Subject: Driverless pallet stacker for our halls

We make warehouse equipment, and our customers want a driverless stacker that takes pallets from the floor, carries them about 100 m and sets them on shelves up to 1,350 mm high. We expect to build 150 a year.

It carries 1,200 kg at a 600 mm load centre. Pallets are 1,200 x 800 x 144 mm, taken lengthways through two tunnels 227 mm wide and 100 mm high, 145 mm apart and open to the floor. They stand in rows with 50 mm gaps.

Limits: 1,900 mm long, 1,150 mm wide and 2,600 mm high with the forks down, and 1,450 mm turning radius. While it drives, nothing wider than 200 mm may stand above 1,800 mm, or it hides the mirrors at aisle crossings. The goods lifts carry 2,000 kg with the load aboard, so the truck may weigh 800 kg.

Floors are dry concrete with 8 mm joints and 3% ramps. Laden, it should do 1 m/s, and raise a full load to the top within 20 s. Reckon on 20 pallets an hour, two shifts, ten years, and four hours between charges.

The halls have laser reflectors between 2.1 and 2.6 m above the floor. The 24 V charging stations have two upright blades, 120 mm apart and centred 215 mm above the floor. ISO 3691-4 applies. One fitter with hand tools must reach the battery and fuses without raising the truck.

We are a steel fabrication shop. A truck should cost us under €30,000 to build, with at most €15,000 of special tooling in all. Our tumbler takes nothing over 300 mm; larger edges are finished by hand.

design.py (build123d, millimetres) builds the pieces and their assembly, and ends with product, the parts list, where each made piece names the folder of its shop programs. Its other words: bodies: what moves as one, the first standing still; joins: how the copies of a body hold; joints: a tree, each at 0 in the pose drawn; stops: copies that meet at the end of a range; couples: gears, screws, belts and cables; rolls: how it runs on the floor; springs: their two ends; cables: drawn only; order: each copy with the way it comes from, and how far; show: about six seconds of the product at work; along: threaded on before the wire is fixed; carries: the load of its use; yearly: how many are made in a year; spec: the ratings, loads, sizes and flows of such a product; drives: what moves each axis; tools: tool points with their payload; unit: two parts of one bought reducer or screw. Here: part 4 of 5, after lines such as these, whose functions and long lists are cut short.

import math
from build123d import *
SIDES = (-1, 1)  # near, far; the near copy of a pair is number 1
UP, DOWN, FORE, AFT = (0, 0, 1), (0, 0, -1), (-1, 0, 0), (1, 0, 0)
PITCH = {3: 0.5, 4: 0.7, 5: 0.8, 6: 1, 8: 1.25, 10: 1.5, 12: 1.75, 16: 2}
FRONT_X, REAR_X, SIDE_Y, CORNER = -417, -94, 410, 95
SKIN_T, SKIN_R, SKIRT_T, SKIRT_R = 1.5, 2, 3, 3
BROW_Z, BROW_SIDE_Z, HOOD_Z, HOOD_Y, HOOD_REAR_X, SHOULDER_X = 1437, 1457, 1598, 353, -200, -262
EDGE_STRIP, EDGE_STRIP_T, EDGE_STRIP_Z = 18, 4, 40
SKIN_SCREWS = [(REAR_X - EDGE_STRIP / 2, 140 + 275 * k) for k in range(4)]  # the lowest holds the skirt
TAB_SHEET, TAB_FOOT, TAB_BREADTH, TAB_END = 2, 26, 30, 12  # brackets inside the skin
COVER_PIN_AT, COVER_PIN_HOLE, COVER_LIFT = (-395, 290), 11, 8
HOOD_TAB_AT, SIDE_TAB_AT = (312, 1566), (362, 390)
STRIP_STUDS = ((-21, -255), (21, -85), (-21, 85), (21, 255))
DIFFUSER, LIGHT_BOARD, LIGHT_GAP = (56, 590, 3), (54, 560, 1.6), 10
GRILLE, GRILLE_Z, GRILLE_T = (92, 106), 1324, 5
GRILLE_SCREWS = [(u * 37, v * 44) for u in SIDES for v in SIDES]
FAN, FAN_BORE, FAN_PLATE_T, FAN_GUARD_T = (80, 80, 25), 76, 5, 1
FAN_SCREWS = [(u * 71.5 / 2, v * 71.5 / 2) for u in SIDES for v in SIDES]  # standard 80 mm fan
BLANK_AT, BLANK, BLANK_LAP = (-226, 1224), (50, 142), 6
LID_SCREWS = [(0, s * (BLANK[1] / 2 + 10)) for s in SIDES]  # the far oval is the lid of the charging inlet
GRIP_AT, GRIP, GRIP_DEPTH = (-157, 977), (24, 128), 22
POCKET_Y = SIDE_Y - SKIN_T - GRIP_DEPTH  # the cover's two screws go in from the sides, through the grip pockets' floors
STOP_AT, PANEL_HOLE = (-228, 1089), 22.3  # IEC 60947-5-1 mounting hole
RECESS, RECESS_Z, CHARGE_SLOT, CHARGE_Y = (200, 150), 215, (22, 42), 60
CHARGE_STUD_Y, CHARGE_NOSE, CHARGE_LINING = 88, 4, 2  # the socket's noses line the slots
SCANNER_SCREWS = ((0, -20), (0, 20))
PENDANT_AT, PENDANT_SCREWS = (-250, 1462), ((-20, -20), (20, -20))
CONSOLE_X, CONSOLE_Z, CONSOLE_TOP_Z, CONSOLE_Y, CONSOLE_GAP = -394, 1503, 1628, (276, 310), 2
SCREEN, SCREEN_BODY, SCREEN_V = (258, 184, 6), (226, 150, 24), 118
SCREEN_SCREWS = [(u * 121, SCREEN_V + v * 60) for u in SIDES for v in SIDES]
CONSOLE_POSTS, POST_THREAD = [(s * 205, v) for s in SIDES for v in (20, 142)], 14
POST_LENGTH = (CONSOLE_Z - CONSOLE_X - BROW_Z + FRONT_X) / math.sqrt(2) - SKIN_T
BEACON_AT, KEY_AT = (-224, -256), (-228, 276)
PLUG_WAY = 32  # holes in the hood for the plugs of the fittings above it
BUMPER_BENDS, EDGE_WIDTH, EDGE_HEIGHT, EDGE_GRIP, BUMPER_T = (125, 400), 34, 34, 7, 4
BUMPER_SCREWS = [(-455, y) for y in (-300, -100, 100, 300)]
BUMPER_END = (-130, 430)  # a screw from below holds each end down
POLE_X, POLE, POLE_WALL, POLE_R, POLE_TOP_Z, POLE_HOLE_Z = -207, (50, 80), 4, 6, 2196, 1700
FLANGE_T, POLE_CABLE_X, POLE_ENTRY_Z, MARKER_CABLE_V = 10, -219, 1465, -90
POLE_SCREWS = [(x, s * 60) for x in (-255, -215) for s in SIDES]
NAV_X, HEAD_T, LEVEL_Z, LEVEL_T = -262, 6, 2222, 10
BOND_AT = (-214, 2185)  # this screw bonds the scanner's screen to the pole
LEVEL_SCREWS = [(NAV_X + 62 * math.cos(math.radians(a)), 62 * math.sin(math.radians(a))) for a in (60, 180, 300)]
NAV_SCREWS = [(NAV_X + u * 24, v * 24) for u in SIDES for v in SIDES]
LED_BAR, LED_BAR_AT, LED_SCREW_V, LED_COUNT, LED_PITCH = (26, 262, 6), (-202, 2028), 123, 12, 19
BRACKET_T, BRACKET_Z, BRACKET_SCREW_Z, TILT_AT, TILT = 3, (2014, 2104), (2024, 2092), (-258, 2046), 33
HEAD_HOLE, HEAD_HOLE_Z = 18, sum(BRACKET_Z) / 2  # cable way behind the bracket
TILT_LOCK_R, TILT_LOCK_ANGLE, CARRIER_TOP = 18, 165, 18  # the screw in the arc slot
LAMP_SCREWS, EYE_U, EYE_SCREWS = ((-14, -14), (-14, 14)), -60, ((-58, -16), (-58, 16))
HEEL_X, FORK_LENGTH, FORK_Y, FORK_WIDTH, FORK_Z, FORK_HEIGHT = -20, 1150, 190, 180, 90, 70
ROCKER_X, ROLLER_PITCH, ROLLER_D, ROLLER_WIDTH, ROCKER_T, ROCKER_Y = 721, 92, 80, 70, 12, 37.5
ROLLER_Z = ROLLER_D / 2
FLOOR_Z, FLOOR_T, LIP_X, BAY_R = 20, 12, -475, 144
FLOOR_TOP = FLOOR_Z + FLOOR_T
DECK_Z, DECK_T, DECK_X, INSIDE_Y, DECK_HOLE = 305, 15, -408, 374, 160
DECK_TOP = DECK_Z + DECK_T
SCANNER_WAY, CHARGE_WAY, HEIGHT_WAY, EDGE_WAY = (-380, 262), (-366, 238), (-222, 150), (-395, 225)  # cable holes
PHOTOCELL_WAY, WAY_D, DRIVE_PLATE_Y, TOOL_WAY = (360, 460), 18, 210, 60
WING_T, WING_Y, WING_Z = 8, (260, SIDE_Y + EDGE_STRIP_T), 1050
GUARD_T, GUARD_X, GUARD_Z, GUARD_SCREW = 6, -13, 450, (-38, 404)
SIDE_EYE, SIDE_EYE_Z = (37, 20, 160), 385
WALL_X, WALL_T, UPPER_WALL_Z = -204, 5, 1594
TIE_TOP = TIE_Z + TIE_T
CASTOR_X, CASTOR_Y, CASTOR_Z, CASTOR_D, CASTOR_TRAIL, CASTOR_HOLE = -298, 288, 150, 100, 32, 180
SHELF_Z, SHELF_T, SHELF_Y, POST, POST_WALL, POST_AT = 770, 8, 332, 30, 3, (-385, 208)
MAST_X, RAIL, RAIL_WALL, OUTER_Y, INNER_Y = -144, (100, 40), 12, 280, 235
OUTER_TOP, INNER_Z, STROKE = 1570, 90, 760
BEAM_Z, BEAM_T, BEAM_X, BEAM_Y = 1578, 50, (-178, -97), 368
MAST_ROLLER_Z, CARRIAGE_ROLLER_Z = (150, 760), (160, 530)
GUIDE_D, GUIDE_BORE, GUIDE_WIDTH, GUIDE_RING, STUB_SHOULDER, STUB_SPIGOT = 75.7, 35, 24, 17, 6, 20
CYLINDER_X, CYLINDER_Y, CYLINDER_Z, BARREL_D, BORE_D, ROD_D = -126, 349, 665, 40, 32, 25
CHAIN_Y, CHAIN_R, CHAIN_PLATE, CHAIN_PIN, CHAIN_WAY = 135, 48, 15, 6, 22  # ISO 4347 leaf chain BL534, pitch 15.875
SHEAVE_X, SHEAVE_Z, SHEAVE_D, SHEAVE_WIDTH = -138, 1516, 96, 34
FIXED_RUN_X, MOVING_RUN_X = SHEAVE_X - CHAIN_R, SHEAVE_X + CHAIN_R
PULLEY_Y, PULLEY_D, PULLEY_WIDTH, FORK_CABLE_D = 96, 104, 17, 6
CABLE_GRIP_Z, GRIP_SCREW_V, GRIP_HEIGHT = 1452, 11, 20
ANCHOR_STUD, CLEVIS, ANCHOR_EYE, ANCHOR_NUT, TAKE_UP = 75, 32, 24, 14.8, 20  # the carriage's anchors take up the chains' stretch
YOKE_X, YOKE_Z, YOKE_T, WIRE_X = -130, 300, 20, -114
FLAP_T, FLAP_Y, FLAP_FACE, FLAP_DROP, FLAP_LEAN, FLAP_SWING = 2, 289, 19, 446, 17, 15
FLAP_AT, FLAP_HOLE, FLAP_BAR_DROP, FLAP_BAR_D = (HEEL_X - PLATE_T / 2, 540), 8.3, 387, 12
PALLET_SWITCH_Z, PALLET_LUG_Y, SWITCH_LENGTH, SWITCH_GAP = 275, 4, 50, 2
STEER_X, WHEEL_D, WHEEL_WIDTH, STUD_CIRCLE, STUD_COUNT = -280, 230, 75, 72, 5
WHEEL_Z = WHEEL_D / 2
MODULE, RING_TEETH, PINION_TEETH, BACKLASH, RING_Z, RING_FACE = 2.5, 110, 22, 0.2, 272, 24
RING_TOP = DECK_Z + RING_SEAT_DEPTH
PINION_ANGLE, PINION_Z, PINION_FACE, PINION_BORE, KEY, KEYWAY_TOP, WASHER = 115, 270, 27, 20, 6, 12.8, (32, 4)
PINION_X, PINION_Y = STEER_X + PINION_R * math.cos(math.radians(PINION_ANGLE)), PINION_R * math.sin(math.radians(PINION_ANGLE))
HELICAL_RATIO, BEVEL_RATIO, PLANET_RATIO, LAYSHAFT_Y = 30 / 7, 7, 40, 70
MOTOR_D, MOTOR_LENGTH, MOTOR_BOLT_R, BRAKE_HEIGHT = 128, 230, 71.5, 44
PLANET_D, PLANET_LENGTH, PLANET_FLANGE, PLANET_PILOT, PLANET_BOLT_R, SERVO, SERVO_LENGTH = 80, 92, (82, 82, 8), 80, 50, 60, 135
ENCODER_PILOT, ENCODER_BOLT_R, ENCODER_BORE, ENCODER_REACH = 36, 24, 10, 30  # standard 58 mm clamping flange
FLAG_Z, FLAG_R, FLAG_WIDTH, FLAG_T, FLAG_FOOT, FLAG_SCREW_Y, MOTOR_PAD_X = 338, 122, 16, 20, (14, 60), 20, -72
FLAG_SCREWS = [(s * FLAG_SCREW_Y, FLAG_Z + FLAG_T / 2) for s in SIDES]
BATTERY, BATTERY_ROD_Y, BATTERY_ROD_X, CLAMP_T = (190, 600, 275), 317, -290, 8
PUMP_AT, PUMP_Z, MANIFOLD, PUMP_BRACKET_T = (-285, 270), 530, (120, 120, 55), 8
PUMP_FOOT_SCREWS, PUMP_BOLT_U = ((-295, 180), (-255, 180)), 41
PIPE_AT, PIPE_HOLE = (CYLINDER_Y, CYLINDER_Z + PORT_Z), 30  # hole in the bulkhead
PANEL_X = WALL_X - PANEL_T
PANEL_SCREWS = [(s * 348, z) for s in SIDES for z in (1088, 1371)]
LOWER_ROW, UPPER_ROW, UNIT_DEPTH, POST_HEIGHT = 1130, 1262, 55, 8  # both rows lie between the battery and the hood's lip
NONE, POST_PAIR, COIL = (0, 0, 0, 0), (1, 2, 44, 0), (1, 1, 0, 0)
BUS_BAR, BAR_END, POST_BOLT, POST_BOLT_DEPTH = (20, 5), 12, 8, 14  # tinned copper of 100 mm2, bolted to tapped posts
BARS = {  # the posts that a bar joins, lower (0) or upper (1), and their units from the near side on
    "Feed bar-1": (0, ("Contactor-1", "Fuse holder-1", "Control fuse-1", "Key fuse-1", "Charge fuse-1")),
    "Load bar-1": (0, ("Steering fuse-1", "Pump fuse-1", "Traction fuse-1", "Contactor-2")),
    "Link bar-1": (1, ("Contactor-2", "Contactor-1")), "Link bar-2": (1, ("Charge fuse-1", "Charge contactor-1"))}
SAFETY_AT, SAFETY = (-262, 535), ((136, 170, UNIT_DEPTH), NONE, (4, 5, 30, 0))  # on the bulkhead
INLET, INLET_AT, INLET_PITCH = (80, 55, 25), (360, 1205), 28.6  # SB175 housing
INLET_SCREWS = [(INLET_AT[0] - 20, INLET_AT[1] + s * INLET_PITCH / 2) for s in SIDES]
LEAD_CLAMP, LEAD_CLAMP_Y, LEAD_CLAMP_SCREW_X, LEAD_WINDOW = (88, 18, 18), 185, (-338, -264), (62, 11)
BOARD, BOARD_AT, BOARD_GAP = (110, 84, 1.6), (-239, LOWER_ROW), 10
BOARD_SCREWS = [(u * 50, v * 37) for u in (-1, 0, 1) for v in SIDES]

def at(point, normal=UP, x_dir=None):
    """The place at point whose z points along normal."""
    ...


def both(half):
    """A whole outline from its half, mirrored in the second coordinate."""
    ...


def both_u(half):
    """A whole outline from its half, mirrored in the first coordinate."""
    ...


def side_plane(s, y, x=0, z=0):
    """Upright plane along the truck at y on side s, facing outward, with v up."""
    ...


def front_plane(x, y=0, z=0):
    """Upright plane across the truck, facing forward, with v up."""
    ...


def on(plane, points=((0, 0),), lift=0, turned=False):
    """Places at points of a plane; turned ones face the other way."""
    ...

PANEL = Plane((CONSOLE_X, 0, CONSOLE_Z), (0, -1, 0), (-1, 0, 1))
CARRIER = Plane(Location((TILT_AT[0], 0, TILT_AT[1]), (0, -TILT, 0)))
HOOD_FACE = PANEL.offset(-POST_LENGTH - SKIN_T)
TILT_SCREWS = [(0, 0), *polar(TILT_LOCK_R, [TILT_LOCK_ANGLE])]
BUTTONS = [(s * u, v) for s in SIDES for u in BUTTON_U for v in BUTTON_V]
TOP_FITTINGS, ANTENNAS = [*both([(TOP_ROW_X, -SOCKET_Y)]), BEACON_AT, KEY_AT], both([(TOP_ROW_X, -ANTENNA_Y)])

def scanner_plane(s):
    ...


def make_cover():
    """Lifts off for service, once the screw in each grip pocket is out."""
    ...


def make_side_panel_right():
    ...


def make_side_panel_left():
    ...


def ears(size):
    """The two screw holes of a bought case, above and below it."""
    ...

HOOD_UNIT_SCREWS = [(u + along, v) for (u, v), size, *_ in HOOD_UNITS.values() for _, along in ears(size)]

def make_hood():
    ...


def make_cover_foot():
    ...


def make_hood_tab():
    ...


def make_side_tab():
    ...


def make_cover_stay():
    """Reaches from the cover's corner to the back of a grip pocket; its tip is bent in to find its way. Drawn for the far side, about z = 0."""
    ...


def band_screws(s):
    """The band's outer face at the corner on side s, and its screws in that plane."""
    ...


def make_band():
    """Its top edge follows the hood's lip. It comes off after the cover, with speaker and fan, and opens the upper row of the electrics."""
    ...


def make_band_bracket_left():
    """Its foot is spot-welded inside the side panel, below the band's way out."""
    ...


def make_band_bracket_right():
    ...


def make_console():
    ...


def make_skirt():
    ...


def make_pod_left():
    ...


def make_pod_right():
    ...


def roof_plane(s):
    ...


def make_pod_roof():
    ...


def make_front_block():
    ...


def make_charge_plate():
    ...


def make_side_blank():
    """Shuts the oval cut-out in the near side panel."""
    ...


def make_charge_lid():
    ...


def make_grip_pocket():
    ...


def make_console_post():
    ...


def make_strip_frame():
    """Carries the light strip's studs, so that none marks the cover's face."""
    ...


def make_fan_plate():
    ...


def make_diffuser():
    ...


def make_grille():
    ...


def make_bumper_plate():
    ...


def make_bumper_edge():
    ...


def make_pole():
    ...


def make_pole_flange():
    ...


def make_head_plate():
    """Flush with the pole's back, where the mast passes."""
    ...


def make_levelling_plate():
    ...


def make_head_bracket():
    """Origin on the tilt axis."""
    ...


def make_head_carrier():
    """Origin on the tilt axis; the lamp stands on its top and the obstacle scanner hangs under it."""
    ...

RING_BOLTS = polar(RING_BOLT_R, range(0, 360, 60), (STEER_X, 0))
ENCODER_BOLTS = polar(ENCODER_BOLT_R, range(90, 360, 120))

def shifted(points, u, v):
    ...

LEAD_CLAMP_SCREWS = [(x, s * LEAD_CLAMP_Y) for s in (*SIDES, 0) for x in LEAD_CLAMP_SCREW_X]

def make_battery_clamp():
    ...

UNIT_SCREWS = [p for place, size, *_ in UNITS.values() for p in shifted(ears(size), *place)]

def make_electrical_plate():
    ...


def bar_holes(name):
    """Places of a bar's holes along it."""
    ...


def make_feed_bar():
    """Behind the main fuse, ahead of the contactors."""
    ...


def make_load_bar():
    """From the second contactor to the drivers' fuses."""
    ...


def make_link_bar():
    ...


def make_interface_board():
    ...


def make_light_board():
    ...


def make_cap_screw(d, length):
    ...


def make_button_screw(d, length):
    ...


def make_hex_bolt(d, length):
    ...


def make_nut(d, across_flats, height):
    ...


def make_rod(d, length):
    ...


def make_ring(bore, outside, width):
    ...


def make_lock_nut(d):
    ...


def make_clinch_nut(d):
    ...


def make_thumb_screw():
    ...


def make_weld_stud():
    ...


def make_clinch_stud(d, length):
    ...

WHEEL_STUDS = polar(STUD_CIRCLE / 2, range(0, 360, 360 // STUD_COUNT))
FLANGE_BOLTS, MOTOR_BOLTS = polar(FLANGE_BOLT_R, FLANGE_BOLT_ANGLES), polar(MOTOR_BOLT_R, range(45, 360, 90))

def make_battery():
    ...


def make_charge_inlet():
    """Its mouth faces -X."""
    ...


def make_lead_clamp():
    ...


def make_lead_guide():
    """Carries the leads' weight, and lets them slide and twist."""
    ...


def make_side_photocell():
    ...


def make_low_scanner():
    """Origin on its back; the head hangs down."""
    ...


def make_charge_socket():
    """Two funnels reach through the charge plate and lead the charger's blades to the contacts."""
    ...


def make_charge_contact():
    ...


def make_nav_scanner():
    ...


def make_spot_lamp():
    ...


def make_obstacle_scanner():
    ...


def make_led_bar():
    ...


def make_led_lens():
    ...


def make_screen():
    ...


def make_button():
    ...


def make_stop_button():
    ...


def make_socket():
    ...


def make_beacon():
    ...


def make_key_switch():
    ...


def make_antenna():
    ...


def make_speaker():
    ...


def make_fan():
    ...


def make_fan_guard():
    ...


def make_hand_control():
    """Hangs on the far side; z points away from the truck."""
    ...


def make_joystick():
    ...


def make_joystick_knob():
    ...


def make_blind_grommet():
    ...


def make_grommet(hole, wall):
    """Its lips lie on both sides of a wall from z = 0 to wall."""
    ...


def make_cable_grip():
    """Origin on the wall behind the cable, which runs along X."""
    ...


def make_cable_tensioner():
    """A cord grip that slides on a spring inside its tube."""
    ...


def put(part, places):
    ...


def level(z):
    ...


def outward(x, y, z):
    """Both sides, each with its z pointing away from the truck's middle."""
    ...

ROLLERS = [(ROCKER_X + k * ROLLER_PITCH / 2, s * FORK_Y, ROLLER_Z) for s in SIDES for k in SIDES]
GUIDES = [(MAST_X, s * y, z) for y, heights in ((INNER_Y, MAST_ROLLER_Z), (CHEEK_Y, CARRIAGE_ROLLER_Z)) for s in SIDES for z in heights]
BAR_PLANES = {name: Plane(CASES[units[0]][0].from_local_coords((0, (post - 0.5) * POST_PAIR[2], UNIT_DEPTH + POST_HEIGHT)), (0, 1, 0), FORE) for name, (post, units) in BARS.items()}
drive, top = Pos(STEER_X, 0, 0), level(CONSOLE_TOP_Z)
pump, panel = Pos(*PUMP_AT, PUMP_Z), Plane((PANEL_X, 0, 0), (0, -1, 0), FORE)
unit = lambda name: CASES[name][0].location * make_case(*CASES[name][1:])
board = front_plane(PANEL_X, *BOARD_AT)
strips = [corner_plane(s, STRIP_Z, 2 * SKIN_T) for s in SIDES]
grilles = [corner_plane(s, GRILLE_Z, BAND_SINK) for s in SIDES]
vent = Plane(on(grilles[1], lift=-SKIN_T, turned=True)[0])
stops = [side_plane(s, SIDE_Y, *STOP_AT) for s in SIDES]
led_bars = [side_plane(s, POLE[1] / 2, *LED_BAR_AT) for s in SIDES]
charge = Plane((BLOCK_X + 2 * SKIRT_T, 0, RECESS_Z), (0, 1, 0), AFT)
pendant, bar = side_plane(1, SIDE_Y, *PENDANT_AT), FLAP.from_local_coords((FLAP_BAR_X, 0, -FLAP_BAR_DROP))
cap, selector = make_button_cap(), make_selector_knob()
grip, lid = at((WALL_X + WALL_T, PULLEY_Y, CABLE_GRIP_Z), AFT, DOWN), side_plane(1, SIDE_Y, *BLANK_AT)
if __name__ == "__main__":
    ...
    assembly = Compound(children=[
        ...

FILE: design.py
        *put(make_side_photocell(), [Pos(GUARD_SCREW[0], s * (SIDE_Y - GUARD_T - SIDE_EYE[1] / 2), SIDE_EYE_Z) for s in SIDES]),  # Side photocell
        *put(make_button_screw(8, 20), outward(GUARD_SCREW[0], SIDE_Y, GUARD_SCREW[1])),  # Photocell screw
        *put(make_grommet(14, WALL_T), on(front_plane(WALL_X + WALL_T), both_u([PHOTOCELL_WAY]))),  # Bulkhead grommet
        *put(make_grommet(14, WING_T), on(front_plane(REAR_X + WING_T), both_u([PHOTOCELL_WAY]))),  # Wing grommet
        *put(make_grommet(PIPE_HOLE, WALL_T), on(front_plane(WALL_X + WALL_T), both_u([PIPE_AT]))),  # Pipe grommet
        *put(make_grommet(WAY_D, DECK_T), on(level(DECK_Z), [*both([SCANNER_WAY, CHARGE_WAY]), HEIGHT_WAY])),  # Deck grommet
        grip * make_cable_grip(),  # Cable grip-1
        grip * Pos(0, -GRIP_SCREW_V, GRIP_HEIGHT) * make_cap_screw(5, 25),  # Cable grip screw-1
        Pos(MOVING_RUN_X, PULLEY_Y, YOKE_Z + YOKE_T) * make_cable_tensioner(),  # Cable tensioner-1
        *put(make_lead_clamp(), [Pos(0, s * LEAD_CLAMP_Y, 0) for s in SIDES]),  # Lead clamp
        Location() * make_lead_guide(),  # Lead guide-1
        *put(make_cap_screw(5, 25), on(level(SHELF_Z - LEAD_CLAMP[2]), LEAD_CLAMP_SCREWS, 0, True)),  # Lead clamp screw

        Pos(WALL_X, 0, SHELF_Z + SHELF_T) * make_battery(),  # Battery-1
        Pos(BATTERY_ROD_X, 0, SHELF_Z + SHELF_T + BATTERY[2]) * make_battery_clamp(),  # Battery clamp-1
        *put(make_rod(8, 305), on(level(SHELF_Z + 303), both([(BATTERY_ROD_X, -BATTERY_ROD_Y)]))),  # Battery rod
        *put(make_lock_nut(8), on(level(SHELF_Z + SHELF_T + BATTERY[2] + CLAMP_T), both([(BATTERY_ROD_X, -BATTERY_ROD_Y)]))),  # Battery nut
        Plane.YZ.offset(PANEL_X).location * make_electrical_plate(),  # Electrical plate-1
        *put(make_cap_screw(5, 14), on(panel, PANEL_SCREWS)),  # Plate screw
        unit("Traction driver-1"),  # Traction driver-1
        unit("Pump driver-1"),  # Pump driver-1
        unit("Steering driver-1"),  # Steering driver-1
        unit("Vehicle controller-1"),  # Vehicle controller-1
        unit("Fuse holder-1"),  # Fuse holder-1
        unit("Traction fuse-1"),  # Traction fuse-1
        unit("Pump fuse-1"),  # Pump fuse-1
        unit("Steering fuse-1"),  # Steering fuse-1
        unit("Control fuse-1"),  # Control fuse-1
        unit("Key fuse-1"),  # Key fuse-1
        unit("Charge fuse-1"),  # Charge fuse-1
        unit("Converter-1"),  # Converter-1
        unit("Key relay-1"),  # Key relay-1
        unit("Minus bar-1"),  # Minus bar-1
        unit("Loom socket-1"),  # Loom socket-1
        unit("Charge contactor-1"),  # Charge contactor-1
        *map(unit, ("Contactor-1", "Contactor-2")),  # Contactor
        *put(make_cap_screw(5, 10), on(panel, [(-y, z) for y, z in UNIT_SCREWS], 4)),  # Unit screw
        BAR_PLANES["Feed bar-1"].location * make_feed_bar(),  # Feed bar-1
        BAR_PLANES["Load bar-1"].location * make_load_bar(),  # Load bar-1
        *put(make_link_bar(), [BAR_PLANES[f"Link bar-{n}"].location for n in (1, 2)]),  # Link bar
        *put(make_hex_bolt(POST_BOLT, 16), [p for name in BARS for p in on(BAR_PLANES[name], bar_holes(name), BUS_BAR[1])]),  # Bar bolt
        front_plane(PANEL_X, *INLET_AT).location * make_charge_inlet(),  # Charge inlet-1
        *put(make_cap_screw(5, 30), on(panel, [(-y, z) for y, z in INLET_SCREWS], INLET[2])),  # Inlet screw
        board.offset(BOARD_GAP).location * make_interface_board(),  # Interface board-1
        *put(make_ring(3.2, 6, BOARD_GAP), on(board, BOARD_SCREWS)),  # Board spacer
        *put(make_cap_screw(3, 18), on(board, BOARD_SCREWS, BOARD_GAP + BOARD[2])),  # Board screw
        unit("Safety controller-1"),  # Safety controller-1
        *put(make_cap_screw(5, 10), on(front_plane(WALL_X, *SAFETY_AT), ears(SAFETY[0]), 4)),  # Safety screw

        Pos(0, 0, TIE_TOP) * make_pole_flange(),  # Pole flange-1
        Pos(POLE_X, 0, TIE_TOP + FLANGE_T) * make_pole(),  # Pole-1
        Pos(0, 0, POLE_TOP_Z) * make_head_plate(),  # Head plate-1
        *put(make_cap_screw(8, 25), on(level(TIE_TOP + FLANGE_T), POLE_SCREWS)),  # Pole screw
        front_plane(POLE_X - POLE[0] / 2, 0, POLE_HOLE_Z).location * make_blind_grommet(),  # Blind grommet-1
        side_plane(-1, POLE[1] / 2, *BOND_AT).location * make_button_screw(4, 8),  # Bonding screw-1
        *put(make_grommet(25, POLE_WALL), on(front_plane(POLE_X - POLE[0] / 2 + POLE_WALL), [(0, POLE_ENTRY_Z)])),  # Pole grommet
        Pos(POLE_CABLE_X, 0, POLE_TOP_Z) * make_grommet(14, HEAD_T),  # Head grommet-1
        Pos(0, 0, LEVEL_Z) * make_levelling_plate(),  # Levelling plate-1
        *put(make_hex_bolt(5, 45), on(level(LEVEL_Z + LEVEL_T), LEVEL_SCREWS)),  # Levelling screw
        *put(make_nut(5, 8, 4.7), [*on(level(LEVEL_Z), LEVEL_SCREWS, 0, True), *on(level(POLE_TOP_Z + HEAD_T), LEVEL_SCREWS)]),  # Levelling nut
        Pos(NAV_X, 0, LEVEL_Z + LEVEL_T) * make_nav_scanner(),  # Navigation scanner-1
        *put(make_cap_screw(5, 16), on(level(LEVEL_Z), NAV_SCREWS, 0, True)),  # Navigation screw
        *put(make_led_bar(), [p.location for p in led_bars]),  # Marker lamp
        *put(make_led_lens(), [p.offset(LED_BAR[2]).location for p in led_bars]),  # Marker lens
        *put(make_button_screw(4, 10), [q for p in led_bars for q in on(p, both([(0, LED_SCREW_V)]), LED_BAR[2])]),  # Marker screw
        Pos(TILT_AT[0], 0, TILT_AT[1]) * make_head_bracket(),  # Head bracket-1
        *put(make_button_screw(4, 8), on(front_plane(POLE_X - POLE[0] / 2 - BRACKET_T), [(0, z) for z in BRACKET_SCREW_Z])),  # Bracket screw
        front_plane(POLE_X - POLE[0] / 2 + POLE_WALL, 0, HEAD_HOLE_Z).location * make_grommet(HEAD_HOLE, POLE_WALL + BRACKET_T),  # Bracket grommet-1
        CARRIER.location * make_head_carrier(),  # Head carrier-1
        *put(make_clinch_nut(5), [CARRIER.location * p * Rot(0, 180, 0) for x, z in TILT_SCREWS for p in outward(x, POLE[1] / 2 + 1 - 2 * BRACKET_T, z)]),  # Tilt nut
        *put(make_button_screw(5, 8), [CARRIER.location * p for x, z in TILT_SCREWS for p in outward(x, POLE[1] / 2 + 1, z)]),  # Tilt screw
        CARRIER.location * Pos(0, 0, CARRIER_TOP) * make_spot_lamp(),  # Spot lamp-1
        CARRIER.location * Pos(EYE_U, 0, CARRIER_TOP - BRACKET_T) * make_obstacle_scanner(),  # Obstacle scanner-1
        *put(make_button_screw(4, 10), [*on(CARRIER, EYE_SCREWS, CARRIER_TOP), *on(CARRIER, LAMP_SCREWS, CARRIER_TOP - BRACKET_T, True)]),  # Head screw

        Pos(0, 0, FLOOR_TOP) * make_bumper_plate(),  # Bumper plate-1
        Pos(0, 0, FLOOR_TOP + BUMPER_T / 2) * make_bumper_edge(),  # Bumper edge-1
        *put(make_button_screw(8, 16), on(level(FLOOR_TOP + BUMPER_T), BUMPER_SCREWS)),  # Bumper screw
        *put(make_button_screw(4, 16), on(level(FLOOR_Z), both([BUMPER_END]), 0, True)),  # Bumper end screw
        Location() * make_skirt(),  # Skirt-1
        Location() * make_pod_right(),  # Pod right-1
        Location() * make_pod_left(),  # Pod left-1
        *put(make_pod_roof(), [roof_plane(-1).location * Pos(0, 0, SKIRT_T) * Rot(180, 0, 0), roof_plane(1).location]),  # Pod roof
        Location() * make_front_block(),  # Front block-1
        charge.offset(-SKIRT_T).location * make_charge_plate(),  # Charge plate-1
        charge.location * make_charge_socket(),  # Charge socket-1
        *put(make_charge_contact(), on(charge, both_u([(CHARGE_Y, 0)]))),  # Charge contact
        *put(make_weld_stud(), on(charge, both_u([(CHARGE_STUD_Y, 0)]), 0, True)),  # Charge stud
        *put(make_lock_nut(5), on(charge, both_u([(CHARGE_STUD_Y, 0)]), 10)),  # Charge nut
        *put(make_low_scanner(), [scanner_plane(s).location for s in SIDES]),  # Low scanner
        *put(make_cap_screw(5, 10), [p for s in SIDES for p in on(scanner_plane(s), SCANNER_SCREWS, -SKIRT_T, True)]),  # Scanner screw
        *put(make_button_screw(6, 12), [p for x, z in SKIN_SCREWS for p in outward(x, SIDE_Y + EDGE_STRIP_T, z)]),  # Skin screw

        Location() * make_cover(),  # Cover-1
        *put(make_cover_foot(), [Pos(FRONT_X + SKIN_T, s * COVER_PIN_AT[1], DECK_TOP) for s in SIDES]),  # Cover foot
        *put(make_cap_screw(6, 12), on(level(DECK_TOP), [(COVER_PIN_AT[0], s * COVER_PIN_AT[1]) for s in SIDES])),  # Cover pin
        *put(make_cover_stay(), [at((0, 0, GRIP_AT[1]), (0, 0, s), AFT) for s in SIDES]),  # Cover stay
        Location() * make_side_panel_right(),  # Side panel right-1
        Location() * make_side_panel_left(),  # Side panel left-1
        *put(make_side_tab(), [at((WALL_X, s * (SIDE_Y - SKIN_T), SIDE_TAB_AT[1]), FORE, (0, -s, 0)) for s in SIDES]),  # Side tab
        Location() * make_hood(),  # Hood-1
        *put(make_hood_tab(), [at((WALL_X, s * HOOD_TAB_AT[0], HOOD_Z - SKIN_T), FORE, DOWN) for s in SIDES]),  # Hood tab
        *put(make_button_screw(6, 12), [*on(front_plane(WALL_X - TAB_SHEET), both_u([SIDE_TAB_AT])),
                                        *on(Plane.YZ.offset(WALL_X + WALL_T), both_u([HOOD_TAB_AT])), *outward(GRIP_AT[0], POCKET_Y + SKIN_T, GRIP_AT[1])]),  # Cover screw
        *put(make_grommet(14, SKIN_T), on(level(HOOD_Z - SKIN_T), ANTENNAS)),  # Hood grommet
        *put(make_grommet(PLUG_WAY, SKIN_T), on(level(HOOD_Z - SKIN_T), TOP_FITTINGS)),  # Plug grommet
        unit("Console box-1"),  # Console box-1
        unit("Radio-1"),  # Radio-1
        *put(make_clinch_nut(5), on(HOOD_FACE, HOOD_UNIT_SCREWS)),  # Hood nut
        *put(make_cap_screw(5, 10), on(HOOD_FACE, HOOD_UNIT_SCREWS, -SKIN_T - 4, True)),  # Hood screw
        Location() * make_band(),  # Band-1
        *put(make_clinch_nut(6), [p * Rot(0, 180, 0) for k, (x, z) in enumerate(SKIN_SCREWS) for p in outward(x, SIDE_Y - (SKIN_T if k else SKIRT_T), z)]),  # Clinch nut
        *put(make_clinch_nut(6), [front_plane(WALL_X - TAB_SHEET, s * HOOD_TAB_AT[0], HOOD_TAB_AT[1]).location for s in SIDES]),  # Clinch nut
        *put(make_clinch_nut(6), [p * Rot(0, 180, 0) for p in outward(GRIP_AT[0], POCKET_Y - TAB_SHEET, GRIP_AT[1])]),  # Clinch nut
        Location() * make_band_bracket_right(),  # Band bracket right-1
        Location() * make_band_bracket_left(),  # Band bracket left-1
        *put(make_clinch_nut(5), [p for s in SIDES for p in on(*band_screws(s), -SKIN_T - TAB_SHEET, True)]),  # Band nut
        *put(make_button_screw(5, 8), [p for s in SIDES for p in on(*band_screws(s))]),  # Band screw
        side_plane(-1, SIDE_Y - 2 * SKIN_T, *BLANK_AT).location * make_side_blank(),  # Side blank-1
        lid.location * make_charge_lid(),  # Charge lid-1
        *put(make_clinch_nut(5), on(lid, LID_SCREWS, -SKIN_T, True)),  # Lid nut
        *put(make_thumb_screw(), on(lid, LID_SCREWS, SKIN_T)),  # Lid screw
        *put(make_grip_pocket(), outward(GRIP_AT[0], SIDE_Y - SKIN_T, GRIP_AT[1])),  # Grip pocket
        *put(make_strip_frame(), [p.location for p in strips]),  # Strip frame
        *put(make_clinch_stud(4, 22), [q for p in strips for q in on(p, STRIP_STUDS, SKIN_T, True)]),  # Strip stud
        *put(make_diffuser(), [p.offset(-DIFFUSER[2]).location for p in strips]),  # Diffuser
        *put(make_ring(4.3, 8, LIGHT_GAP), [q for p in strips for q in on(p, STRIP_STUDS, -DIFFUSER[2] - LIGHT_GAP)]),  # Strip spacer
        *put(make_light_board(), [p.offset(-DIFFUSER[2] - LIGHT_GAP - LIGHT_BOARD[2]).location for p in strips]),  # Light board
        *put(make_lock_nut(4), [q for p in strips for q in on(p, STRIP_STUDS, -DIFFUSER[2] - LIGHT_GAP - LIGHT_BOARD[2], True)]),  # Strip nut
        *put(make_grille(), [p.location for p in grilles]),  # Grille
        on(grilles[0], lift=-SKIN_T, turned=True)[0] * make_speaker(),  # Speaker-1
        vent.location * make_fan_plate(),  # Fan plate-1
        vent.offset(FAN_PLATE_T).location * make_fan(),  # Fan-1
        vent.offset(FAN_PLATE_T + FAN[2]).location * make_fan_guard(),  # Fan guard-1
        *put(make_cap_screw(4, 30), on(vent, FAN_SCREWS, FAN_PLATE_T + FAN[2] + FAN_GUARD_T)),  # Fan screw
        *put(make_button_screw(4, 12), [q for p in grilles for q in on(p, GRILLE_SCREWS, GRILLE_T)]),  # Grille screw
        *put(make_ring(PANEL_HOLE, 70, 1.5), [p.location for p in stops]),  # Stop collar
        *put(make_stop_button(), [p.offset(1.5).location for p in stops]),  # Stop button
        pendant.location * make_hand_control(),  # Hand control-1
        pendant.location * at((0, 96, 31), (0, 1, 0)) * make_joystick(),  # Joystick-1
        pendant.location * at((0, 96, 31), (0, 1, 0)) * make_joystick_knob(),  # Joystick knob-1
        *put(make_cap_screw(5, 10), on(pendant, PENDANT_SCREWS, -SKIN_T, True)),  # Hand control screw

        Location() * make_console(),  # Console-1
        *put(make_console_post(), on(PANEL, CONSOLE_POSTS, -SKIN_T, True)),  # Console post
        *put(make_cap_screw(5, 12), on(PANEL, CONSOLE_POSTS, -2 * SKIN_T - POST_LENGTH, True)),  # Console screw
        PANEL.location * Pos(0, SCREEN_V, 0) * make_screen(),  # Screen-1
        *put(make_button_screw(4, 6), on(PANEL, SCREEN_SCREWS, -SKIN_T, True)),  # Screen screw
        *put(make_button(), on(PANEL, BUTTONS)),  # Button
        *put(cap, on(PANEL, BUTTONS[:1])),  # Yellow cap
        *put(cap, on(PANEL, BUTTONS[4:5])),  # Green cap
        *put(cap, on(PANEL, BUTTONS[2::4])),  # Red cap
        *put(cap, on(PANEL, BUTTONS[3::4])),  # Blue cap
        *put(selector, on(PANEL, BUTTONS[1::4])),  # Selector knob
        on(top, TOP_FITTINGS[:1])[0] * make_socket(),  # Service socket-1
        on(top, TOP_FITTINGS[1:2])[0] * make_socket(),  # Network socket-1
        Pos(*BEACON_AT, CONSOLE_TOP_Z) * make_beacon(),  # Beacon-1
        Pos(*KEY_AT, CONSOLE_TOP_Z) * make_key_switch(),  # Key switch-1
        *put(make_ring(22, 28, 5), [*on(PANEL, BUTTONS, -SKIN_T, True), *on(top, TOP_FITTINGS, -SKIN_T, True), *[q for p in stops for q in on(p, lift=-SKIN_T, turned=True)]]),  # Ring nut
        *put(make_antenna(), on(top, ANTENNAS)),  # Antenna
        *put(make_nut(12, 18, 6), on(top, ANTENNAS, -SKIN_T, True)),  # Antenna nut
    ])


# The product

BLACK, RED, WHITE, ZINC = "#2b2e33 paint", "#a8302c paint", "#e6e7e7 paint", "zinc steel"
S235, S355, DC01, C45 = "mild steel S235", "structural steel S355", "steel DC01", "steel C45"


def made(material, finish, *names):
    return {name: {"folder": name.lower().replace(" ", "_"), "material": material, "finish": finish} for name in names}


def bought(what, finish, grams, material="steel", **more):
    return {"bought": what, "finish": finish, "grams": grams, "material": material, **more}


def thread(d, start, end, male=False, pitch=None):
    return {"male": male, "d": d, "pitch": pitch or PITCH[d], "from": list(start), "to": list(end)}


def tapped(d, points, z0, z1):
    return [thread(d, (u, v, z0), (u, v, z1)) for u, v in points]


def barrel(depth):
    return [thread(22, (0, 0, 0), (0, 0, -depth), True, 1)]


STANDARD = {
    "ISO4762 M3x18": ["Board screw"], "ISO4762 M4x20": ["Limit switch screw", "Encoder pinion screw"], "ISO4762 M4x22": ["Encoder screw"],
    "ISO4762 M5x10": ["Hood screw", "Safety screw", "Scanner screw", "Hand control screw", "Unit screw"], "ISO4017 M5x45": ["Levelling screw"],
    "ISO4762 M5x14": ["Plate screw"], "ISO4762 M5x12": ["Junction screw", "Height encoder screw", "Console screw"], "ISO4762 M5x16": ["Navigation screw"],
    "ISO4762 M4x30": ["Fan screw"], "ISO4762 M5x25": ["Cable grip screw", "Lead clamp screw"], "ISO4762 M5x30": ["Inlet screw"],
    "ISO4762 M6x12": ["Seat screw", "Cover pin"], "ISO4762 M6x16": ["Pinion screw"], "ISO4762 M6x20": ["Motor screw", "Gearbox screw"],
    "ISO4762 M8x20": ["Pump foot screw"], "ISO4762 M8x25": ["Pole screw", "Flag screw"], "ISO4762 M10x25": ["Flange bolt"],
    "ISO4762 M12x35": ["Ring bolt"], "ISO4762 M12x40": ["Tab bolt"],
    "ISO7380 M4x6": ["Screen screw"], "ISO7380 M4x10": ["Marker screw", "Head screw"], "ISO7380 M4x12": ["Grille screw"],
    "ISO7380 M4x8": ["Bracket screw", "Bonding screw"], "ISO7380 M4x16": ["Bumper end screw"], "ISO7380 M5x8": ["Tilt screw", "Band screw"], "ISO7380 M6x12": ["Strap screw", "Cover screw", "Skin screw"],
    "ISO4017 M8x16": ["Castor bolt", "Bar bolt"], "ISO4017 M10x25": ["Pump bolt"], "ISO4017 M12x35": ["Foot bolt"], "ISO4017 M12x70": ["Rod bolt"],
    "ISO4026 M6x20": ["Axle screw"],
    "ISO10511 M4": ["Strip nut"], "ISO7040 M5": ["Charge nut"], "ISO7040 M8": ["Battery nut"], "ISO7040 M10": ["Wheel nut"],
    "ISO4032 M5": ["Levelling nut"], "ISO4032 M16": ["Anchor nut"], "ISO4035 M12x1": ["Sensor nut", "Antenna nut"],
    "ROD M8x305": ["Battery rod"], "CLINCH M5": ["Tilt nut", "Hood nut", "Lid nut", "Band nut"], "CLINCH M6": ["Clinch nut"], "STUD M4x22": ["Strip stud"], "ISO2338 8x24": ["Ring dowel"],
    "BEARING 6204": ["Bearing inner ring", "Bearing outer ring"]}
GEARBOX = "helical and bevel wheel gearbox 30:1, oil bath"
TRACTION = "traction motor 24 V 1.5 kW 3100 rpm with 8 N m spring brake with hand release, and safety encoder with two outputs"
STEERING = "servo motor 24 V 400 W 3000 rpm with 40:1 planetary gearbox, square output flange, glands for three 10 mm2 leads and a feedback plug"
SLEWING = "sealed four-point slewing bearing with gear, module 2.5, 110 teeth"
CYLINDER = "single-acting hydraulic cylinder 32/25 x 760, 25 MPa, with burst valve"
POWER_PACK = "hydraulic power pack 24 V 2.2 kW, 5.4 l/min, 2 l tank, with check, lowering and 21 MPa relief valves"
CASTOR, ROLLER, WHEEL = "sprung swivel castor 100 x 44", "polyurethane load roller 80 x 70", "polyurethane drive wheel 230 x 75"
GUIDE, ANGLE = "sealed mast roller bearing 35 x 75.7 x 24", "multi-turn absolute safety encoder 58 mm, shaft 10 x 20 with keyway and M4 end thread, CANopen Safety, 24 V"
SHEAVE_ROLLERS, ANCHOR = "sealed full-complement cylindrical roller bearing SL04 5004 PP, 20 x 42 x 30", "anchor bolt M16 for leaf chain BL534, with pin and split pins"
BUTTON, MARKER = "22 mm push button or selector switch 24 V", "LED marker lamp 24 V 3 W"
HAND, CHARGER = "hand control with joystick, enabling switch and stop switch 24 V", "two-pole charging socket 30 V 100 A with insulating funnels"
GREY, DARK = "#3c3e42 plastic", "#1c1d20 plastic"
TERMINAL_THREADS = tapped(POST_BOLT, both([(0, POST_PAIR[2] / 2)]), UNIT_DEPTH + POST_HEIGHT, UNIT_DEPTH + POST_HEIGHT - POST_BOLT_DEPTH)

PIECES = {
    **made(S355, BLACK, "Outer rail", "Leg", "Knee", "Leg cheek", "Leg nose", "Foot tie", "Top tie", "Lifting eye", "Cylinder foot", "Rocker", "Inner rail", "Head beam",
           "Inner tie", "Mast stop", "Sheave lug", "Roller stub", "Anchor tab", "Carriage cheek", "Chain yoke"),
    **made(S235, BLACK, "Floor plate", "Rib", "Drive plate", "Side deck", "Stop post", "Pedestal", "Wing", "Edge strip", "Foot guard", "Bulkhead", "Upper bulkhead", "Saddle", "Shelf", "Shelf post",
           "Battery clamp", "Pump bracket", "Pole flange", "Pole", "Head plate", "Levelling plate", "Head bracket", "Head carrier", "Spring seat", "Spring boss", "Switch lug"),
    **made(S355, "#3d424b paint", "Carriage plate", "Heel rib", "Heel gusset", "Fork stiffener"), **made(S235, "#3d424b paint", "Fork", "Conduit"), **made("cast steel", "#3d424b paint", "Fork nose"),
    **made(DC01, BLACK, "Flap", "Flap vane", "Gear guard", "Front guard"), **made(DC01, ZINC, "Strap"), **made(S235, ZINC, "Flap bar", "Steering flag", "Pinion washer", "Encoder washer", "Fan plate"),
    **made(S235, RED, "Skirt", "Pod left", "Pod right", "Pod roof", "Front block", "Charge plate", "Bumper plate"), **made(DC01, RED, "Band"),
    **made(DC01, WHITE, "Cover", "Side panel left", "Side panel right", "Hood", "Console", "Side blank", "Charge lid", "Grip pocket", "Strip frame", "Band bracket left", "Band bracket right",
           "Cover foot", "Cover stay", "Hood tab", "Side tab"), **made(S235, WHITE, "Console post"),
    **made(C45, "blackened steel", "Roller pin", "Rocker pin", "Sheave axle", "Sheave", "Encoder pinion"), **made(S355, "blackened steel", "Bearing spacer", "Roller sleeve", "Axle sleeve"),
    **made("case-hardening steel 16MnCr5", "blackened steel", "Steering pinion"), **made("acetal (POM)", "white plastic", "Cable pulley", "Thrust pad"),
    **made("aluminium 5052-H32", "aluminium", "Electrical plate"), **made("copper", "tin", "Feed bar", "Load bar", "Link bar"),
    **made("acrylic", "#ffffff plastic", "Diffuser"), **made("PA12", "#2a2b2e plastic", "Grille"), **made("spring steel", "steel", "Flap spring"),
    **made("FR4", "green plastic", "Interface board", "Light board"),
    **{name: {"bought": what} for what, names in STANDARD.items() for name in names},
    "Bumper screw": {"bought": "ISO7380 M8x16", "finish": ZINC}, "Photocell screw": {"bought": "ISO7380 M8x20", "finish": ZINC},
    "Flap bar screw": {"bought": "ISO7380 M6x12", "finish": ZINC},
    "Charge stud": bought("weld stud M5x20 ISO 13918", "steel", 3, threads=[thread(5, (0, 0, -1), (0, 0, -20), True)]),
    "Board spacer": bought("nylon spacer 3.2 x 6 x 10", "white plastic", 0.3, "PA6"),
    "Strip spacer": bought("nylon spacer 4.3 x 8 x 10", "white plastic", 0.4, "PA6"),
    "Circlip": bought("circlip DIN 471 35 x 1.5", "blackened steel", 5, "spring steel", flexible=True),
    "Spring pin": bought("spring pin ISO 8752 5 x 36", "blackened steel", 3.4, "spring steel"),
    "Guide shim": bought("pack of shim rings DIN 988 17 x 24, 2 thick", "steel", 3.5),
    "Rocker bush": bought("PTFE-lined wrapped bush ISO 3547 20 x 23 x 12", "steel", 9),
    "Lid screw": bought("knurled thumb screw DIN 464 M5x8", ZINC, 14, threads=[thread(5, (0, 0, 0), (0, 0, -8), True)]),
    "Key": bought("parallel key DIN 6885 A 6 x 6 x 20", "steel", 5), "Encoder key": bought("parallel key DIN 6885 A 3 x 3 x 14", "steel", 1),
    "Flap pivot": bought("shoulder screw ISO 7379 8 x 5 M6", "blackened steel", 10, threads=[thread(6, (0, 0, 0), (0, 0, -9.5), True)]),
    "Ring nut": bought("ring nut M22 x 1", "black plastic", 2, "PA6", threads=[thread(22, (0, 0, 0), (0, 0, 5), pitch=1)]),
    "Blind grommet": bought("blind grommet 14", "black rubber", 2, "rubber"),
    **{f"{place} grommet": bought(f"rubber grommet {size}", "black rubber", 1, "rubber")
       for place, size in (("Hood", "14 x 1.5"), ("Plug", "32 x 1.5"), ("Bulkhead", "14 x 5"), ("Head", "14 x 6"), ("Wing", "14 x 8"), ("Rib", "14 x 20"),
                           ("Bracket", "18 x 7"), ("Deck", "18 x 15"), ("Pole", "25 x 4"), ("Pipe", "30 x 5"))},
    "Cable grip": bought("cord grip block for 6 mm cable", "black plastic", 9, "PA6"),
    "Lead clamp": bought("cable clamp block for three 8 mm and three 4 mm leads", "black plastic", 26, "PA6"),
    "Lead guide": bought("cable guide block with a 62 x 11 window", "black plastic", 18, "PA6"),
    "Cable tensioner": bought("sprung cord grip M16 x 1.5 for 6 mm cable, 50 mm of travel at 30 N", ZINC, 110, threads=[thread(16, (0, 0, 0), (0, 0, -10), True, 1.5)]),
    "Roller core": bought(ROLLER, "steel", 800), "Roller tyre": bought(ROLLER, "#e3b23c plastic", 165, "polyurethane"),
    "Wheel core": bought(WHEEL, "dark grey paint", 5600, "cast iron"), "Wheel tyre": bought(WHEEL, "#e3b23c plastic", 1200, "polyurethane"),
    "Castor plate": bought(CASTOR, ZINC, 850), "Castor fork": bought(CASTOR, ZINC, 1700), "Castor wheel": bought(CASTOR, "#e3b23c plastic", 1000, "polyurethane"),
    "Guide inner ring": bought(GUIDE, "steel", 130, "bearing steel 100Cr6"), "Guide roller": bought(GUIDE, "steel", 470, "bearing steel 100Cr6"),
    "Sheave inner ring": bought(SHEAVE_ROLLERS, "steel", 70, "bearing steel 100Cr6"), "Sheave outer ring": bought(SHEAVE_ROLLERS, "steel", 130, "bearing steel 100Cr6"),
    "Gearbox housing": bought(GEARBOX, "#4a5a6a paint", 11000, "cast iron", threads=tapped(6, MOTOR_BOLTS, RING_Z, RING_Z - 12)),
    "Gearbox pinion": bought(GEARBOX, "steel", 160), "Gearbox layshaft": bought(GEARBOX, "steel", 1350),
    "Gearbox axle": bought(GEARBOX, "steel", 3300, threads=[thread(10, (u, v, -12), (u, v, -36), True) for u, v in WHEEL_STUDS]),
    "Axle bearing": bought(GEARBOX, "steel", 230), "Axle seal": bought(GEARBOX, "black rubber", 20, "rubber NBR"), "Layshaft bearing": bought(GEARBOX, "steel", 70),
    "Traction motor": bought(TRACTION, "#30343a paint", 11500, threads=[thread(8, (MOTOR_PAD_X, y, z), (MOTOR_PAD_X + 14, y, z)) for y, z in FLAG_SCREWS]),
    "Traction rotor": bought(TRACTION, "steel", 5200), "Brake": bought(TRACTION, ZINC, 1500), "Brake disc": bought(TRACTION, "steel", 150),
    "Traction encoder": bought(TRACTION, DARK, 120, "PA6"),
    "Slewing inner ring": bought(SLEWING, "steel", 3600, threads=tapped(12, shifted(RING_BOLTS, -STEER_X, 0), RING_TOP, RING_TOP - 25)),
    "Slewing gear ring": bought(SLEWING, "steel", 4200, threads=tapped(10, FLANGE_BOLTS, RING_Z, RING_Z + 20)),
    "Steering gearbox": bought(STEERING, "aluminium", 1700),
    "Steering shaft": bought(STEERING, "steel", 1100, threads=tapped(6, [(0, 0)], PINION_Z + 1 - DECK_TOP, PINION_Z + 17 - DECK_TOP)),
    "Steering motor": bought(STEERING, "black paint", 1100), "Steering rotor": bought(STEERING, "steel", 450),
    "Steering encoder": bought(ANGLE, "aluminium", 260, "aluminium", threads=tapped(4, ENCODER_BOLTS, 0, 10)),
    "Encoder shaft": bought(ANGLE, "steel", 80, threads=tapped(4, [(0, 0)], -ENCODER_REACH, 12 - ENCODER_REACH)),
    "Limit switch": bought("flat inductive safety switch 24 V", "#e0b000 plastic", 30, "PBT"),
    "Cylinder barrel": bought(CYLINDER, BLACK, 3100, threads=tapped(12, [(0, 0)], 0, 20)), "Cylinder gland": bought(CYLINDER, ZINC, 400),
    "Cylinder rod": bought(CYLINDER, "chrome", 3450, threads=tapped(12, [(0, 0)], BEAM_Z - CYLINDER_Z, BEAM_Z - CYLINDER_Z - 26)),
    "Pump manifold": bought(POWER_PACK, "aluminium", 4200, "aluminium",
                            threads=[thread(10, (s * PUMP_BOLT_U, -MANIFOLD[1] / 2, MANIFOLD[2] / 2), (s * PUMP_BOLT_U, 20 - MANIFOLD[1] / 2, MANIFOLD[2] / 2)) for s in SIDES]),
    "Pump motor": bought(POWER_PACK, "black paint", 8500), "Pump tank": bought(POWER_PACK, "#eeeadc plastic", 1900, "HDPE"),
    "Chain anchor": bought(ANCHOR, "blackened steel", 190, threads=[thread(16, (0, 0, 0), (0, 0, -ANCHOR_STUD), True)]), "Anchor pin": bought(ANCHOR, "steel", 7),
    "Inductive switch": bought("inductive safety switch M12 24 V, 4 mm range", "nickel", 35, "brass", threads=[thread(12, (0, 0, 0), (0, 0, -SWITCH_LENGTH), True, 1)]),
    "Tip photocell": bought("diffuse photocell M12 24 V", "nickel", 35, "brass", threads=[thread(12, (0, 0, 0), (0, 0, -46), True, 1)]),
    "Side photocell": bought("load profile photocell 24 V", DARK, 220, "aluminium",
                             threads=[thread(8, (0, -SIDE_EYE[1] / 2, GUARD_SCREW[1] - SIDE_EYE_Z), (0, SIDE_EYE[1] / 2, GUARD_SCREW[1] - SIDE_EYE_Z))]),
    "Height encoder": bought("draw-wire encoder 2 m, CANopen, 24 V", "#2f5f9f paint", 450, "aluminium"),
    "Wire eye": bought("wire end fitting M5", "steel", 6, threads=[thread(5, (0, 0, 0), (0, 0, -12), True)]),
    "Junction box": bought("M12 sensor distributor 24 V, four ways", DARK, 120, "PA6"),
    "Battery": bought("LiFePO4 battery 25.6 V 200 Ah, 400 A peak, with protection, thermistor and isolator", "#3a4a5c paint", 62000),
    "Traction driver": bought("traction motor driver 24 V 150 A, CANopen, with safe torque off, key input and precharge", DARK, 1200, "aluminium"),
    "Pump driver": bought("pump motor driver 24 V 200 A, CANopen, with valve output, safe torque off, key input and precharge", DARK, 1100, "aluminium"),
    "Steering driver": bought("servo driver 24 V 50 A, CANopen, with screw posts, safe torque off, key input and precharge", DARK, 600, "aluminium"),
    "Vehicle controller": bought("vehicle controller 24 V 30 W with CAN and Ethernet", "#5a6068 paint", 1500, "aluminium"),
    "Safety controller": bought("safety controller 24 V 10 W, PL e, with test pulses, OSSD inputs, speed monitor and force-guided relay outputs", "#e0b000 plastic", 900, "PC"),
    "Console box": bought("remote I/O box 24 V 5 W with CANopen, Ethernet switch, amplifier and feed-through sockets", DARK, 450, "PA6"),
    "Loom socket": bought("hybrid bulkhead socket with lock, signal and Ethernet inserts, 24 V", "#5a6068 paint", 180, "aluminium"),
    **{name: bought(f"fuse holder with {amps} A slow fuse", DARK, grams, "PBT", threads=TERMINAL_THREADS) for name, amps, grams in (
        ("Fuse holder", 250, 150), ("Pump fuse", 150, 100), ("Charge fuse", 125, 100), ("Traction fuse", 100, 100), ("Steering fuse", 50, 70), ("Control fuse", 15, 70), ("Key fuse", 2, 70))},
    "Minus bar": bought("bus bar 400 A with eight studs", DARK, 350, "PBT"), "Charge inlet": bought("two-pole battery connector SB175, 175 A", "#c0281e plastic", 190, "PC"),
    "Converter": bought("isolated DC converter 24 V to 24 V 200 W", "aluminium", 550, "aluminium"), "Key relay": bought("relay 30 A, coil 24 V 2 W", DARK, 70, "PBT", threads=TERMINAL_THREADS),
    "Contactor": bought("DC contactor 400 A with mirror contact, coil 24 V 8 W", DARK, 650, "PBT", threads=TERMINAL_THREADS),
    "Charge contactor": bought("DC contactor 125 A, coil 24 V 8 W", DARK, 400, "PBT", threads=TERMINAL_THREADS),
    "Radio": bought("wireless client 2.4 and 5.8 GHz 24 V 6 W", "#5a6068 paint", 350, "aluminium"),
    "Navigation scanner": bought("navigation laser scanner 360 degrees 24 V 10 W", GREY, 900, "aluminium", threads=tapped(5, shifted(NAV_SCREWS, -NAV_X, 0), 0, 10)),
    "Obstacle scanner": bought("obstacle laser scanner 24 V 4 W", GREY, 260, "PC", threads=tapped(4, shifted(EYE_SCREWS, -EYE_U, 0), 0, -9)),
    "Low scanner": bought("safety laser scanner 24 V 4 W with two OSSD outputs, switched field sets and warning field", DARK, 330, "PC", threads=tapped(5, SCANNER_SCREWS, 0, 10)),
    "Spot lamp": bought("blue LED spot lamp 24 V 6 W", "#33363c paint", 380, "aluminium", threads=tapped(4, LAMP_SCREWS, 0, 9)),
    "Marker lamp": bought(MARKER, DARK, 50, "ABS"), "Marker lens": bought(MARKER, "#f4f2e4 plastic", 12, "PC"),
    "Bumper edge": bought("safety contact edge 34 x 34, two channels, 24 V", "#3b3c40 rubber", 1700, "rubber EPDM"),
    "Charge socket": bought(CHARGER, DARK, 260, "PBT"), "Charge contact": bought(CHARGER, "copper", 25, "copper"),
    "Speaker": bought("speaker 8 ohm 10 W with brass inserts", DARK, 220, "ABS", threads=tapped(4, GRILLE_SCREWS, 0, 7)),
    "Fan": bought("fan 80 x 80 x 25, 24 V 3 W", DARK, 90, "PBT"), "Fan guard": bought("finger guard for 80 mm fan", ZINC, 25),
    "Stop collar": bought("yellow stop collar 70", "#e6c619 plastic", 6, "ABS"),
    "Stop button": bought("22 mm emergency stop button 24 V, two contacts", "#d81e1e plastic", 60, "PC", threads=barrel(20)),
    "Hand control": bought(HAND, "#45474c plastic", 520, "ABS", threads=tapped(5, PENDANT_SCREWS, 0, 10)),
    "Joystick": bought(HAND, "steel", 30), "Joystick knob": bought(HAND, DARK, 6, "ABS"),
    "Screen": bought("touch screen 10.1 inch 24 V 12 W", "#2c2c2c plastic", 950, "ABS", threads=tapped(4, shifted(SCREEN_SCREWS, 0, -SCREEN_V), 0, 5)),
    "Button": bought(BUTTON, "aluminium", 40, "aluminium", threads=barrel(20)), "Selector knob": bought(BUTTON, DARK, 4, "PC"),
    **{f"{colour} cap": bought(BUTTON, f"{shade} plastic", 3, "PC") for colour, shade in (("Yellow", "#e8dc50"), ("Green", "#45b035"), ("Red", "#cf1c1c"), ("Blue", "#3a9ad9"))},
    "Service socket": bought("22 mm USB panel socket with cap", "#e0dc3c plastic", 25, "PC", threads=barrel(20)),
    "Network socket": bought("22 mm RJ45 panel socket with cap", "#4a9fd8 plastic", 25, "PC", threads=barrel(20)),
    "Beacon": bought("signal beacon with buzzer 24 V 3 W", "#4a4c50 plastic", 120, "PC", threads=barrel(20)),
    "Key switch": bought("22 mm key switch 24 V", "steel", 50, "zinc", threads=barrel(20)),
    "Antenna": bought("rod antenna 2.4 and 5.8 GHz", DARK, 30, "ABS", threads=[thread(12, (0, 0, 0), (0, 0, -14), True, 1)]),
}
PIECES["Shelf"]["threads"] = [*tapped(8, both([(BATTERY_ROD_X, BATTERY_ROD_Y)]), 0, SHELF_T), *tapped(5, LEAD_CLAMP_SCREWS, 0, SHELF_T)]
PIECES["Head plate"]["threads"] = tapped(5, LEVEL_SCREWS, 0, HEAD_T)


def copies(name, first=1, last=None):
    """copies("Pin", 4) are Pin-1 to Pin-4; copies("Pin", 3, 4) are Pin-3 and Pin-4."""
    return [f"{name}-{k}" for k in (range(first, last + 1) if last else range(1, first + 1))]


def each(number, *names):
    return [f"{name}-{number}" for name in names]


def hinge(name, carrier, point, axis, **more):
    return {"name": name, "type": "hinge", "on": carrier, "moves": name, "at": list(point), "axis": list(axis), **more}


def joined(kind, base, *others):
    return [[other, base, kind] for other in others]


Y = (0, 1, 0)
SIDE_OF, SIDE_PANELS = {1: -1, 2: 1}, {1: "Side panel right-1", 2: "Side panel left-1"}
BAND_BRACKETS = {1: "Band bracket right-1", 2: "Band bracket left-1"}
GEARBOX_PARTS = [*each(1, "Gearbox housing", "Gearbox pinion", "Gearbox layshaft", "Gearbox axle", "Axle seal"), *copies("Axle bearing", 2), *copies("Layshaft bearing", 2)]
BODIES = {
    "frame": ["Floor plate-1"],
    "steering": [*each(1, "Gearbox housing", "Axle seal", "Traction motor", "Brake", "Traction encoder", "Slewing gear ring", "Steering flag"), *copies("Axle bearing", 2),
                 *copies("Layshaft bearing", 2), *copies("Motor screw", 4), *copies("Flange bolt", len(FLANGE_BOLTS)), *copies("Flag screw", 2)],
    "drive": [*each(1, "Gearbox axle", "Wheel core", "Wheel tyre"), *copies("Wheel nut", STUD_COUNT)],
    "layshaft": ["Gearbox layshaft-1"],
    "traction rotor": each(1, "Traction rotor", "Gearbox pinion", "Brake disc"),
    "steering pinion": each(1, "Steering shaft", "Steering pinion", "Key", "Pinion washer", "Pinion screw"),
    "steering rotor": ["Steering rotor-1"],
    "encoder": each(1, "Encoder shaft", "Encoder key", "Encoder pinion", "Encoder washer", "Encoder pinion screw"),
    "inner mast": [*each(1, "Head beam", "Inner tie", "Sheave axle", "Axle sleeve"), *copies("Bearing spacer", 9, 12),
                   *[c for name in ("Inner rail", "Mast stop", "Cylinder rod", "Rod bolt", "Sheave inner ring") for c in copies(name, 2)],
                   *[c for name in ("Sheave lug", "Axle screw", "Roller stub", "Guide shim", "Thrust pad", "Guide inner ring", "Circlip") for c in copies(name, 4)]],
    "carriage": [*each(1, "Carriage plate", "Chain yoke", "Spring seat", "Flap spring", "Junction box", "Wire eye", "Cable tensioner", "Switch lug"), "Spring boss-2", "Inductive switch-3", *copies("Sensor nut", 3, 5),
                 *[c for name in ("Carriage cheek", "Fork", "Fork nose", "Conduit", "Flap pivot", "Seat screw", "Junction screw", "Tip photocell") for c in copies(name, 2)],
                 *[c for name in ("Roller stub", "Guide shim", "Thrust pad", "Guide inner ring", "Circlip") for c in copies(name, 5, 8)],
                 *copies("Fork stiffener", 4), *copies("Heel gusset", 4), *copies("Heel rib", 4), *copies("Rib grommet", 2), *copies("Chain anchor", 3, 4), *copies("Anchor pin", 3, 4),
                 *copies("Anchor nut", 3, 4), *copies("Anchor nut", 7, 8)],
    "flap": [*each(1, "Flap", "Flap bar", "Flap vane", "Spring boss"), *copies("Flap bar screw", 2)],
    "cable pulley": ["Cable pulley-1"],
    **{f"sheave {n}": each(n, "Sheave", "Sheave outer ring") for n in (1, 2)},
    **{f"guide {n}": [f"Guide roller-{n}"] for n in range(1, 9)},
    **{f"rocker {n}": [*[c for name in ("Rocker", "Rocker bush", "Roller pin", "Roller sleeve") for c in copies(name, 2 * n - 1, 2 * n)],
                       *[c for name in ("Spring pin", "Bearing inner ring", "Bearing spacer") for c in copies(name, 4 * n - 3, 4 * n)]] for n in (1, 2)},
    **{f"roller {n}": [*each(n, "Roller core", "Roller tyre"), *copies("Bearing outer ring", 2 * n - 1, 2 * n)] for n in range(1, 5)},
    **{f"castor {n}": [f"Castor fork-{n}"] for n in (1, 2)},
    **{f"castor wheel {n}": [f"Castor wheel-{n}"] for n in (1, 2)},
}

JOINTS = [
    hinge("steering", "frame", (STEER_X, 0, RING_Z + RING_FACE / 2), UP, range=[-90, 90]),
    hinge("drive", "steering", (STEER_X, 0, WHEEL_Z), Y),
    hinge("layshaft", "steering", (STEER_X, LAYSHAFT_Y, 210), UP),
    hinge("traction rotor", "steering", (STEER_X, 0, RING_Z + MOTOR_LENGTH / 2), UP),
    hinge("steering pinion", "frame", (PINION_X, -PINION_Y, DECK_TOP), UP),
    hinge("steering rotor", "frame", (PINION_X, -PINION_Y, DECK_TOP + PLANET_LENGTH), UP),
    hinge("encoder", "frame", (PINION_X, PINION_Y, DECK_TOP), UP),
    {"name": "lift", "type": "slide", "on": "frame", "moves": "inner mast", "at": [MAST_X, 0, MAST_ROLLER_Z[1]], "axis": list(UP), "range": [0, STROKE]},
    {"name": "carriage", "type": "slide", "on": "inner mast", "moves": "carriage", "at": [MAST_X, 0, CARRIAGE_ROLLER_Z[1]], "axis": list(UP), "range": [0, STROKE]},  # forks from 90 to 1610
    hinge("flap", "carriage", (FLAP_AT[0], 0, FLAP_AT[1]), Y, range=[0, FLAP_SWING]),
    hinge("cable pulley", "inner mast", (SHEAVE_X, PULLEY_Y, SHEAVE_Z), Y),
    *[hinge(f"sheave {n}", "inner mast", (SHEAVE_X, s * CHAIN_Y, SHEAVE_Z), Y) for n, s in SIDE_OF.items()],
    *[hinge(f"guide {n}", "inner mast" if n < 5 else "carriage", (x, y + math.copysign(STUB_SHOULDER + GUIDE_RING / 2, y), z), Y) for n, (x, y, z) in enumerate(GUIDES, 1)],
    *[hinge(f"rocker {n}", "frame", (ROCKER_X, s * FORK_Y, ROLLER_Z), Y, range=[-7, 7]) for n, s in SIDE_OF.items()],  # free; the floor sets its tilt, 7 degrees on an 11 mm step
    *[hinge(f"roller {n}", f"rocker {(n + 1) // 2}", point, Y) for n, point in enumerate(ROLLERS, 1)],
    *[hinge(f"castor {n}", "frame", (CASTOR_X, s * CASTOR_Y, CASTOR_Z - 12), UP) for n, s in SIDE_OF.items()],
    *[hinge(f"castor wheel {n}", f"castor {n}", (CASTOR_X + CASTOR_TRAIL, s * CASTOR_Y, CASTOR_D / 2), Y) for n, s in SIDE_OF.items()],
]

# Welds are MAG fillets; the covers' seams and the conduits' stitches are TIG, the plates inside the covers spot-welded, the socket's studs stud-welded.
JOINS = [
    *[join for n in (1, 2) for join in (
        *joined("weld", "Floor plate-1", *each(n, "Leg", "Outer rail", "Rib", "Wing")),
        *joined("weld", f"Outer rail-{n}", *each(n, "Leg", "Wing", "Cylinder foot", "Saddle", "Side deck"), "Top tie-1"),
        *joined("weld", f"Leg-{n}", "Foot tie-1", f"Rib-{n}", *copies("Leg cheek", 2 * n - 1, 2 * n)),
        *joined("weld", f"Knee-{n}", *each(n, "Leg", "Outer rail"), "Floor plate-1"),
        *joined("weld", f"Leg nose-{n}", *copies("Leg cheek", 2 * n - 1, 2 * n)),
        *joined("weld", "Drive plate-1", *each(n, "Rib", "Side deck", "Pedestal", "Stop post", "Shelf post")),
        *joined("weld", f"Side deck-{n}", *each(n, "Pedestal", "Wing"), "Bulkhead-1"),
        *joined("weld", f"Wing-{n}", *each(n, "Edge strip", "Foot guard", "Cylinder foot")),
        *joined("weld", "Shelf-1", f"Shelf post-{n}"),
        *joined("weld", "Top tie-1", *each(n, "Lifting eye", "Upper bulkhead")), *joined("weld", f"Upper bulkhead-{n}", f"Lifting eye-{n}"),
        *joined("weld", f"Inner rail-{n}", "Head beam-1", "Inner tie-1", f"Mast stop-{n}", *copies("Roller stub", 2 * n - 1, 2 * n)),
        *joined("weld", f"Carriage cheek-{n}", "Carriage plate-1", "Chain yoke-1", *copies("Roller stub", 2 * n + 3, 2 * n + 4)),
        *joined("weld", f"Fork-{n}", "Carriage plate-1", f"Fork nose-{n}", *copies("Fork stiffener", 2 * n - 1, 2 * n)),
        *[join for k in (2 * n - 1, 2 * n) for join in joined("weld", f"Heel gusset-{k}", "Carriage plate-1", f"Fork-{n}", f"Fork stiffener-{k}")],
        *joined("weld", f"Conduit-{n}", f"Fork stiffener-{n + 1}", f"Heel gusset-{n + 1}"),
        *joined("weld", "Cover-1", *each(n, "Strip frame", "Cover foot", "Cover stay")),
        *joined("weld", SIDE_PANELS[n], "Hood-1", *each(n, "Grip pocket", "Side tab"), BAND_BRACKETS[n]), *joined("weld", "Hood-1", f"Hood tab-{n}"),
        *joined("press", BAND_BRACKETS[n], *copies("Band nut", 2 * n - 1, 2 * n)),
        *joined("press", SIDE_PANELS[n], *[f"Clinch nut-{k}" for k in range(n + 2, 9, 2)]),
        *joined("press", f"Hood tab-{n}", f"Clinch nut-{8 + n}"), *joined("press", f"Cover stay-{n}", f"Clinch nut-{10 + n}"),
        *joined("press", f"Sheave-{n}", f"Sheave outer ring-{n}"))],
    *[join for guard in ("Gear guard-1", "Front guard-1") for join in joined("weld", guard, "Drive plate-1", *copies("Rib", 2))],
    *joined("weld", "Bulkhead-1", "Drive plate-1", "Shelf-1", "Top tie-1", "Switch lug-2"),
    *joined("weld", "Head beam-1", *copies("Sheave lug", 4)),
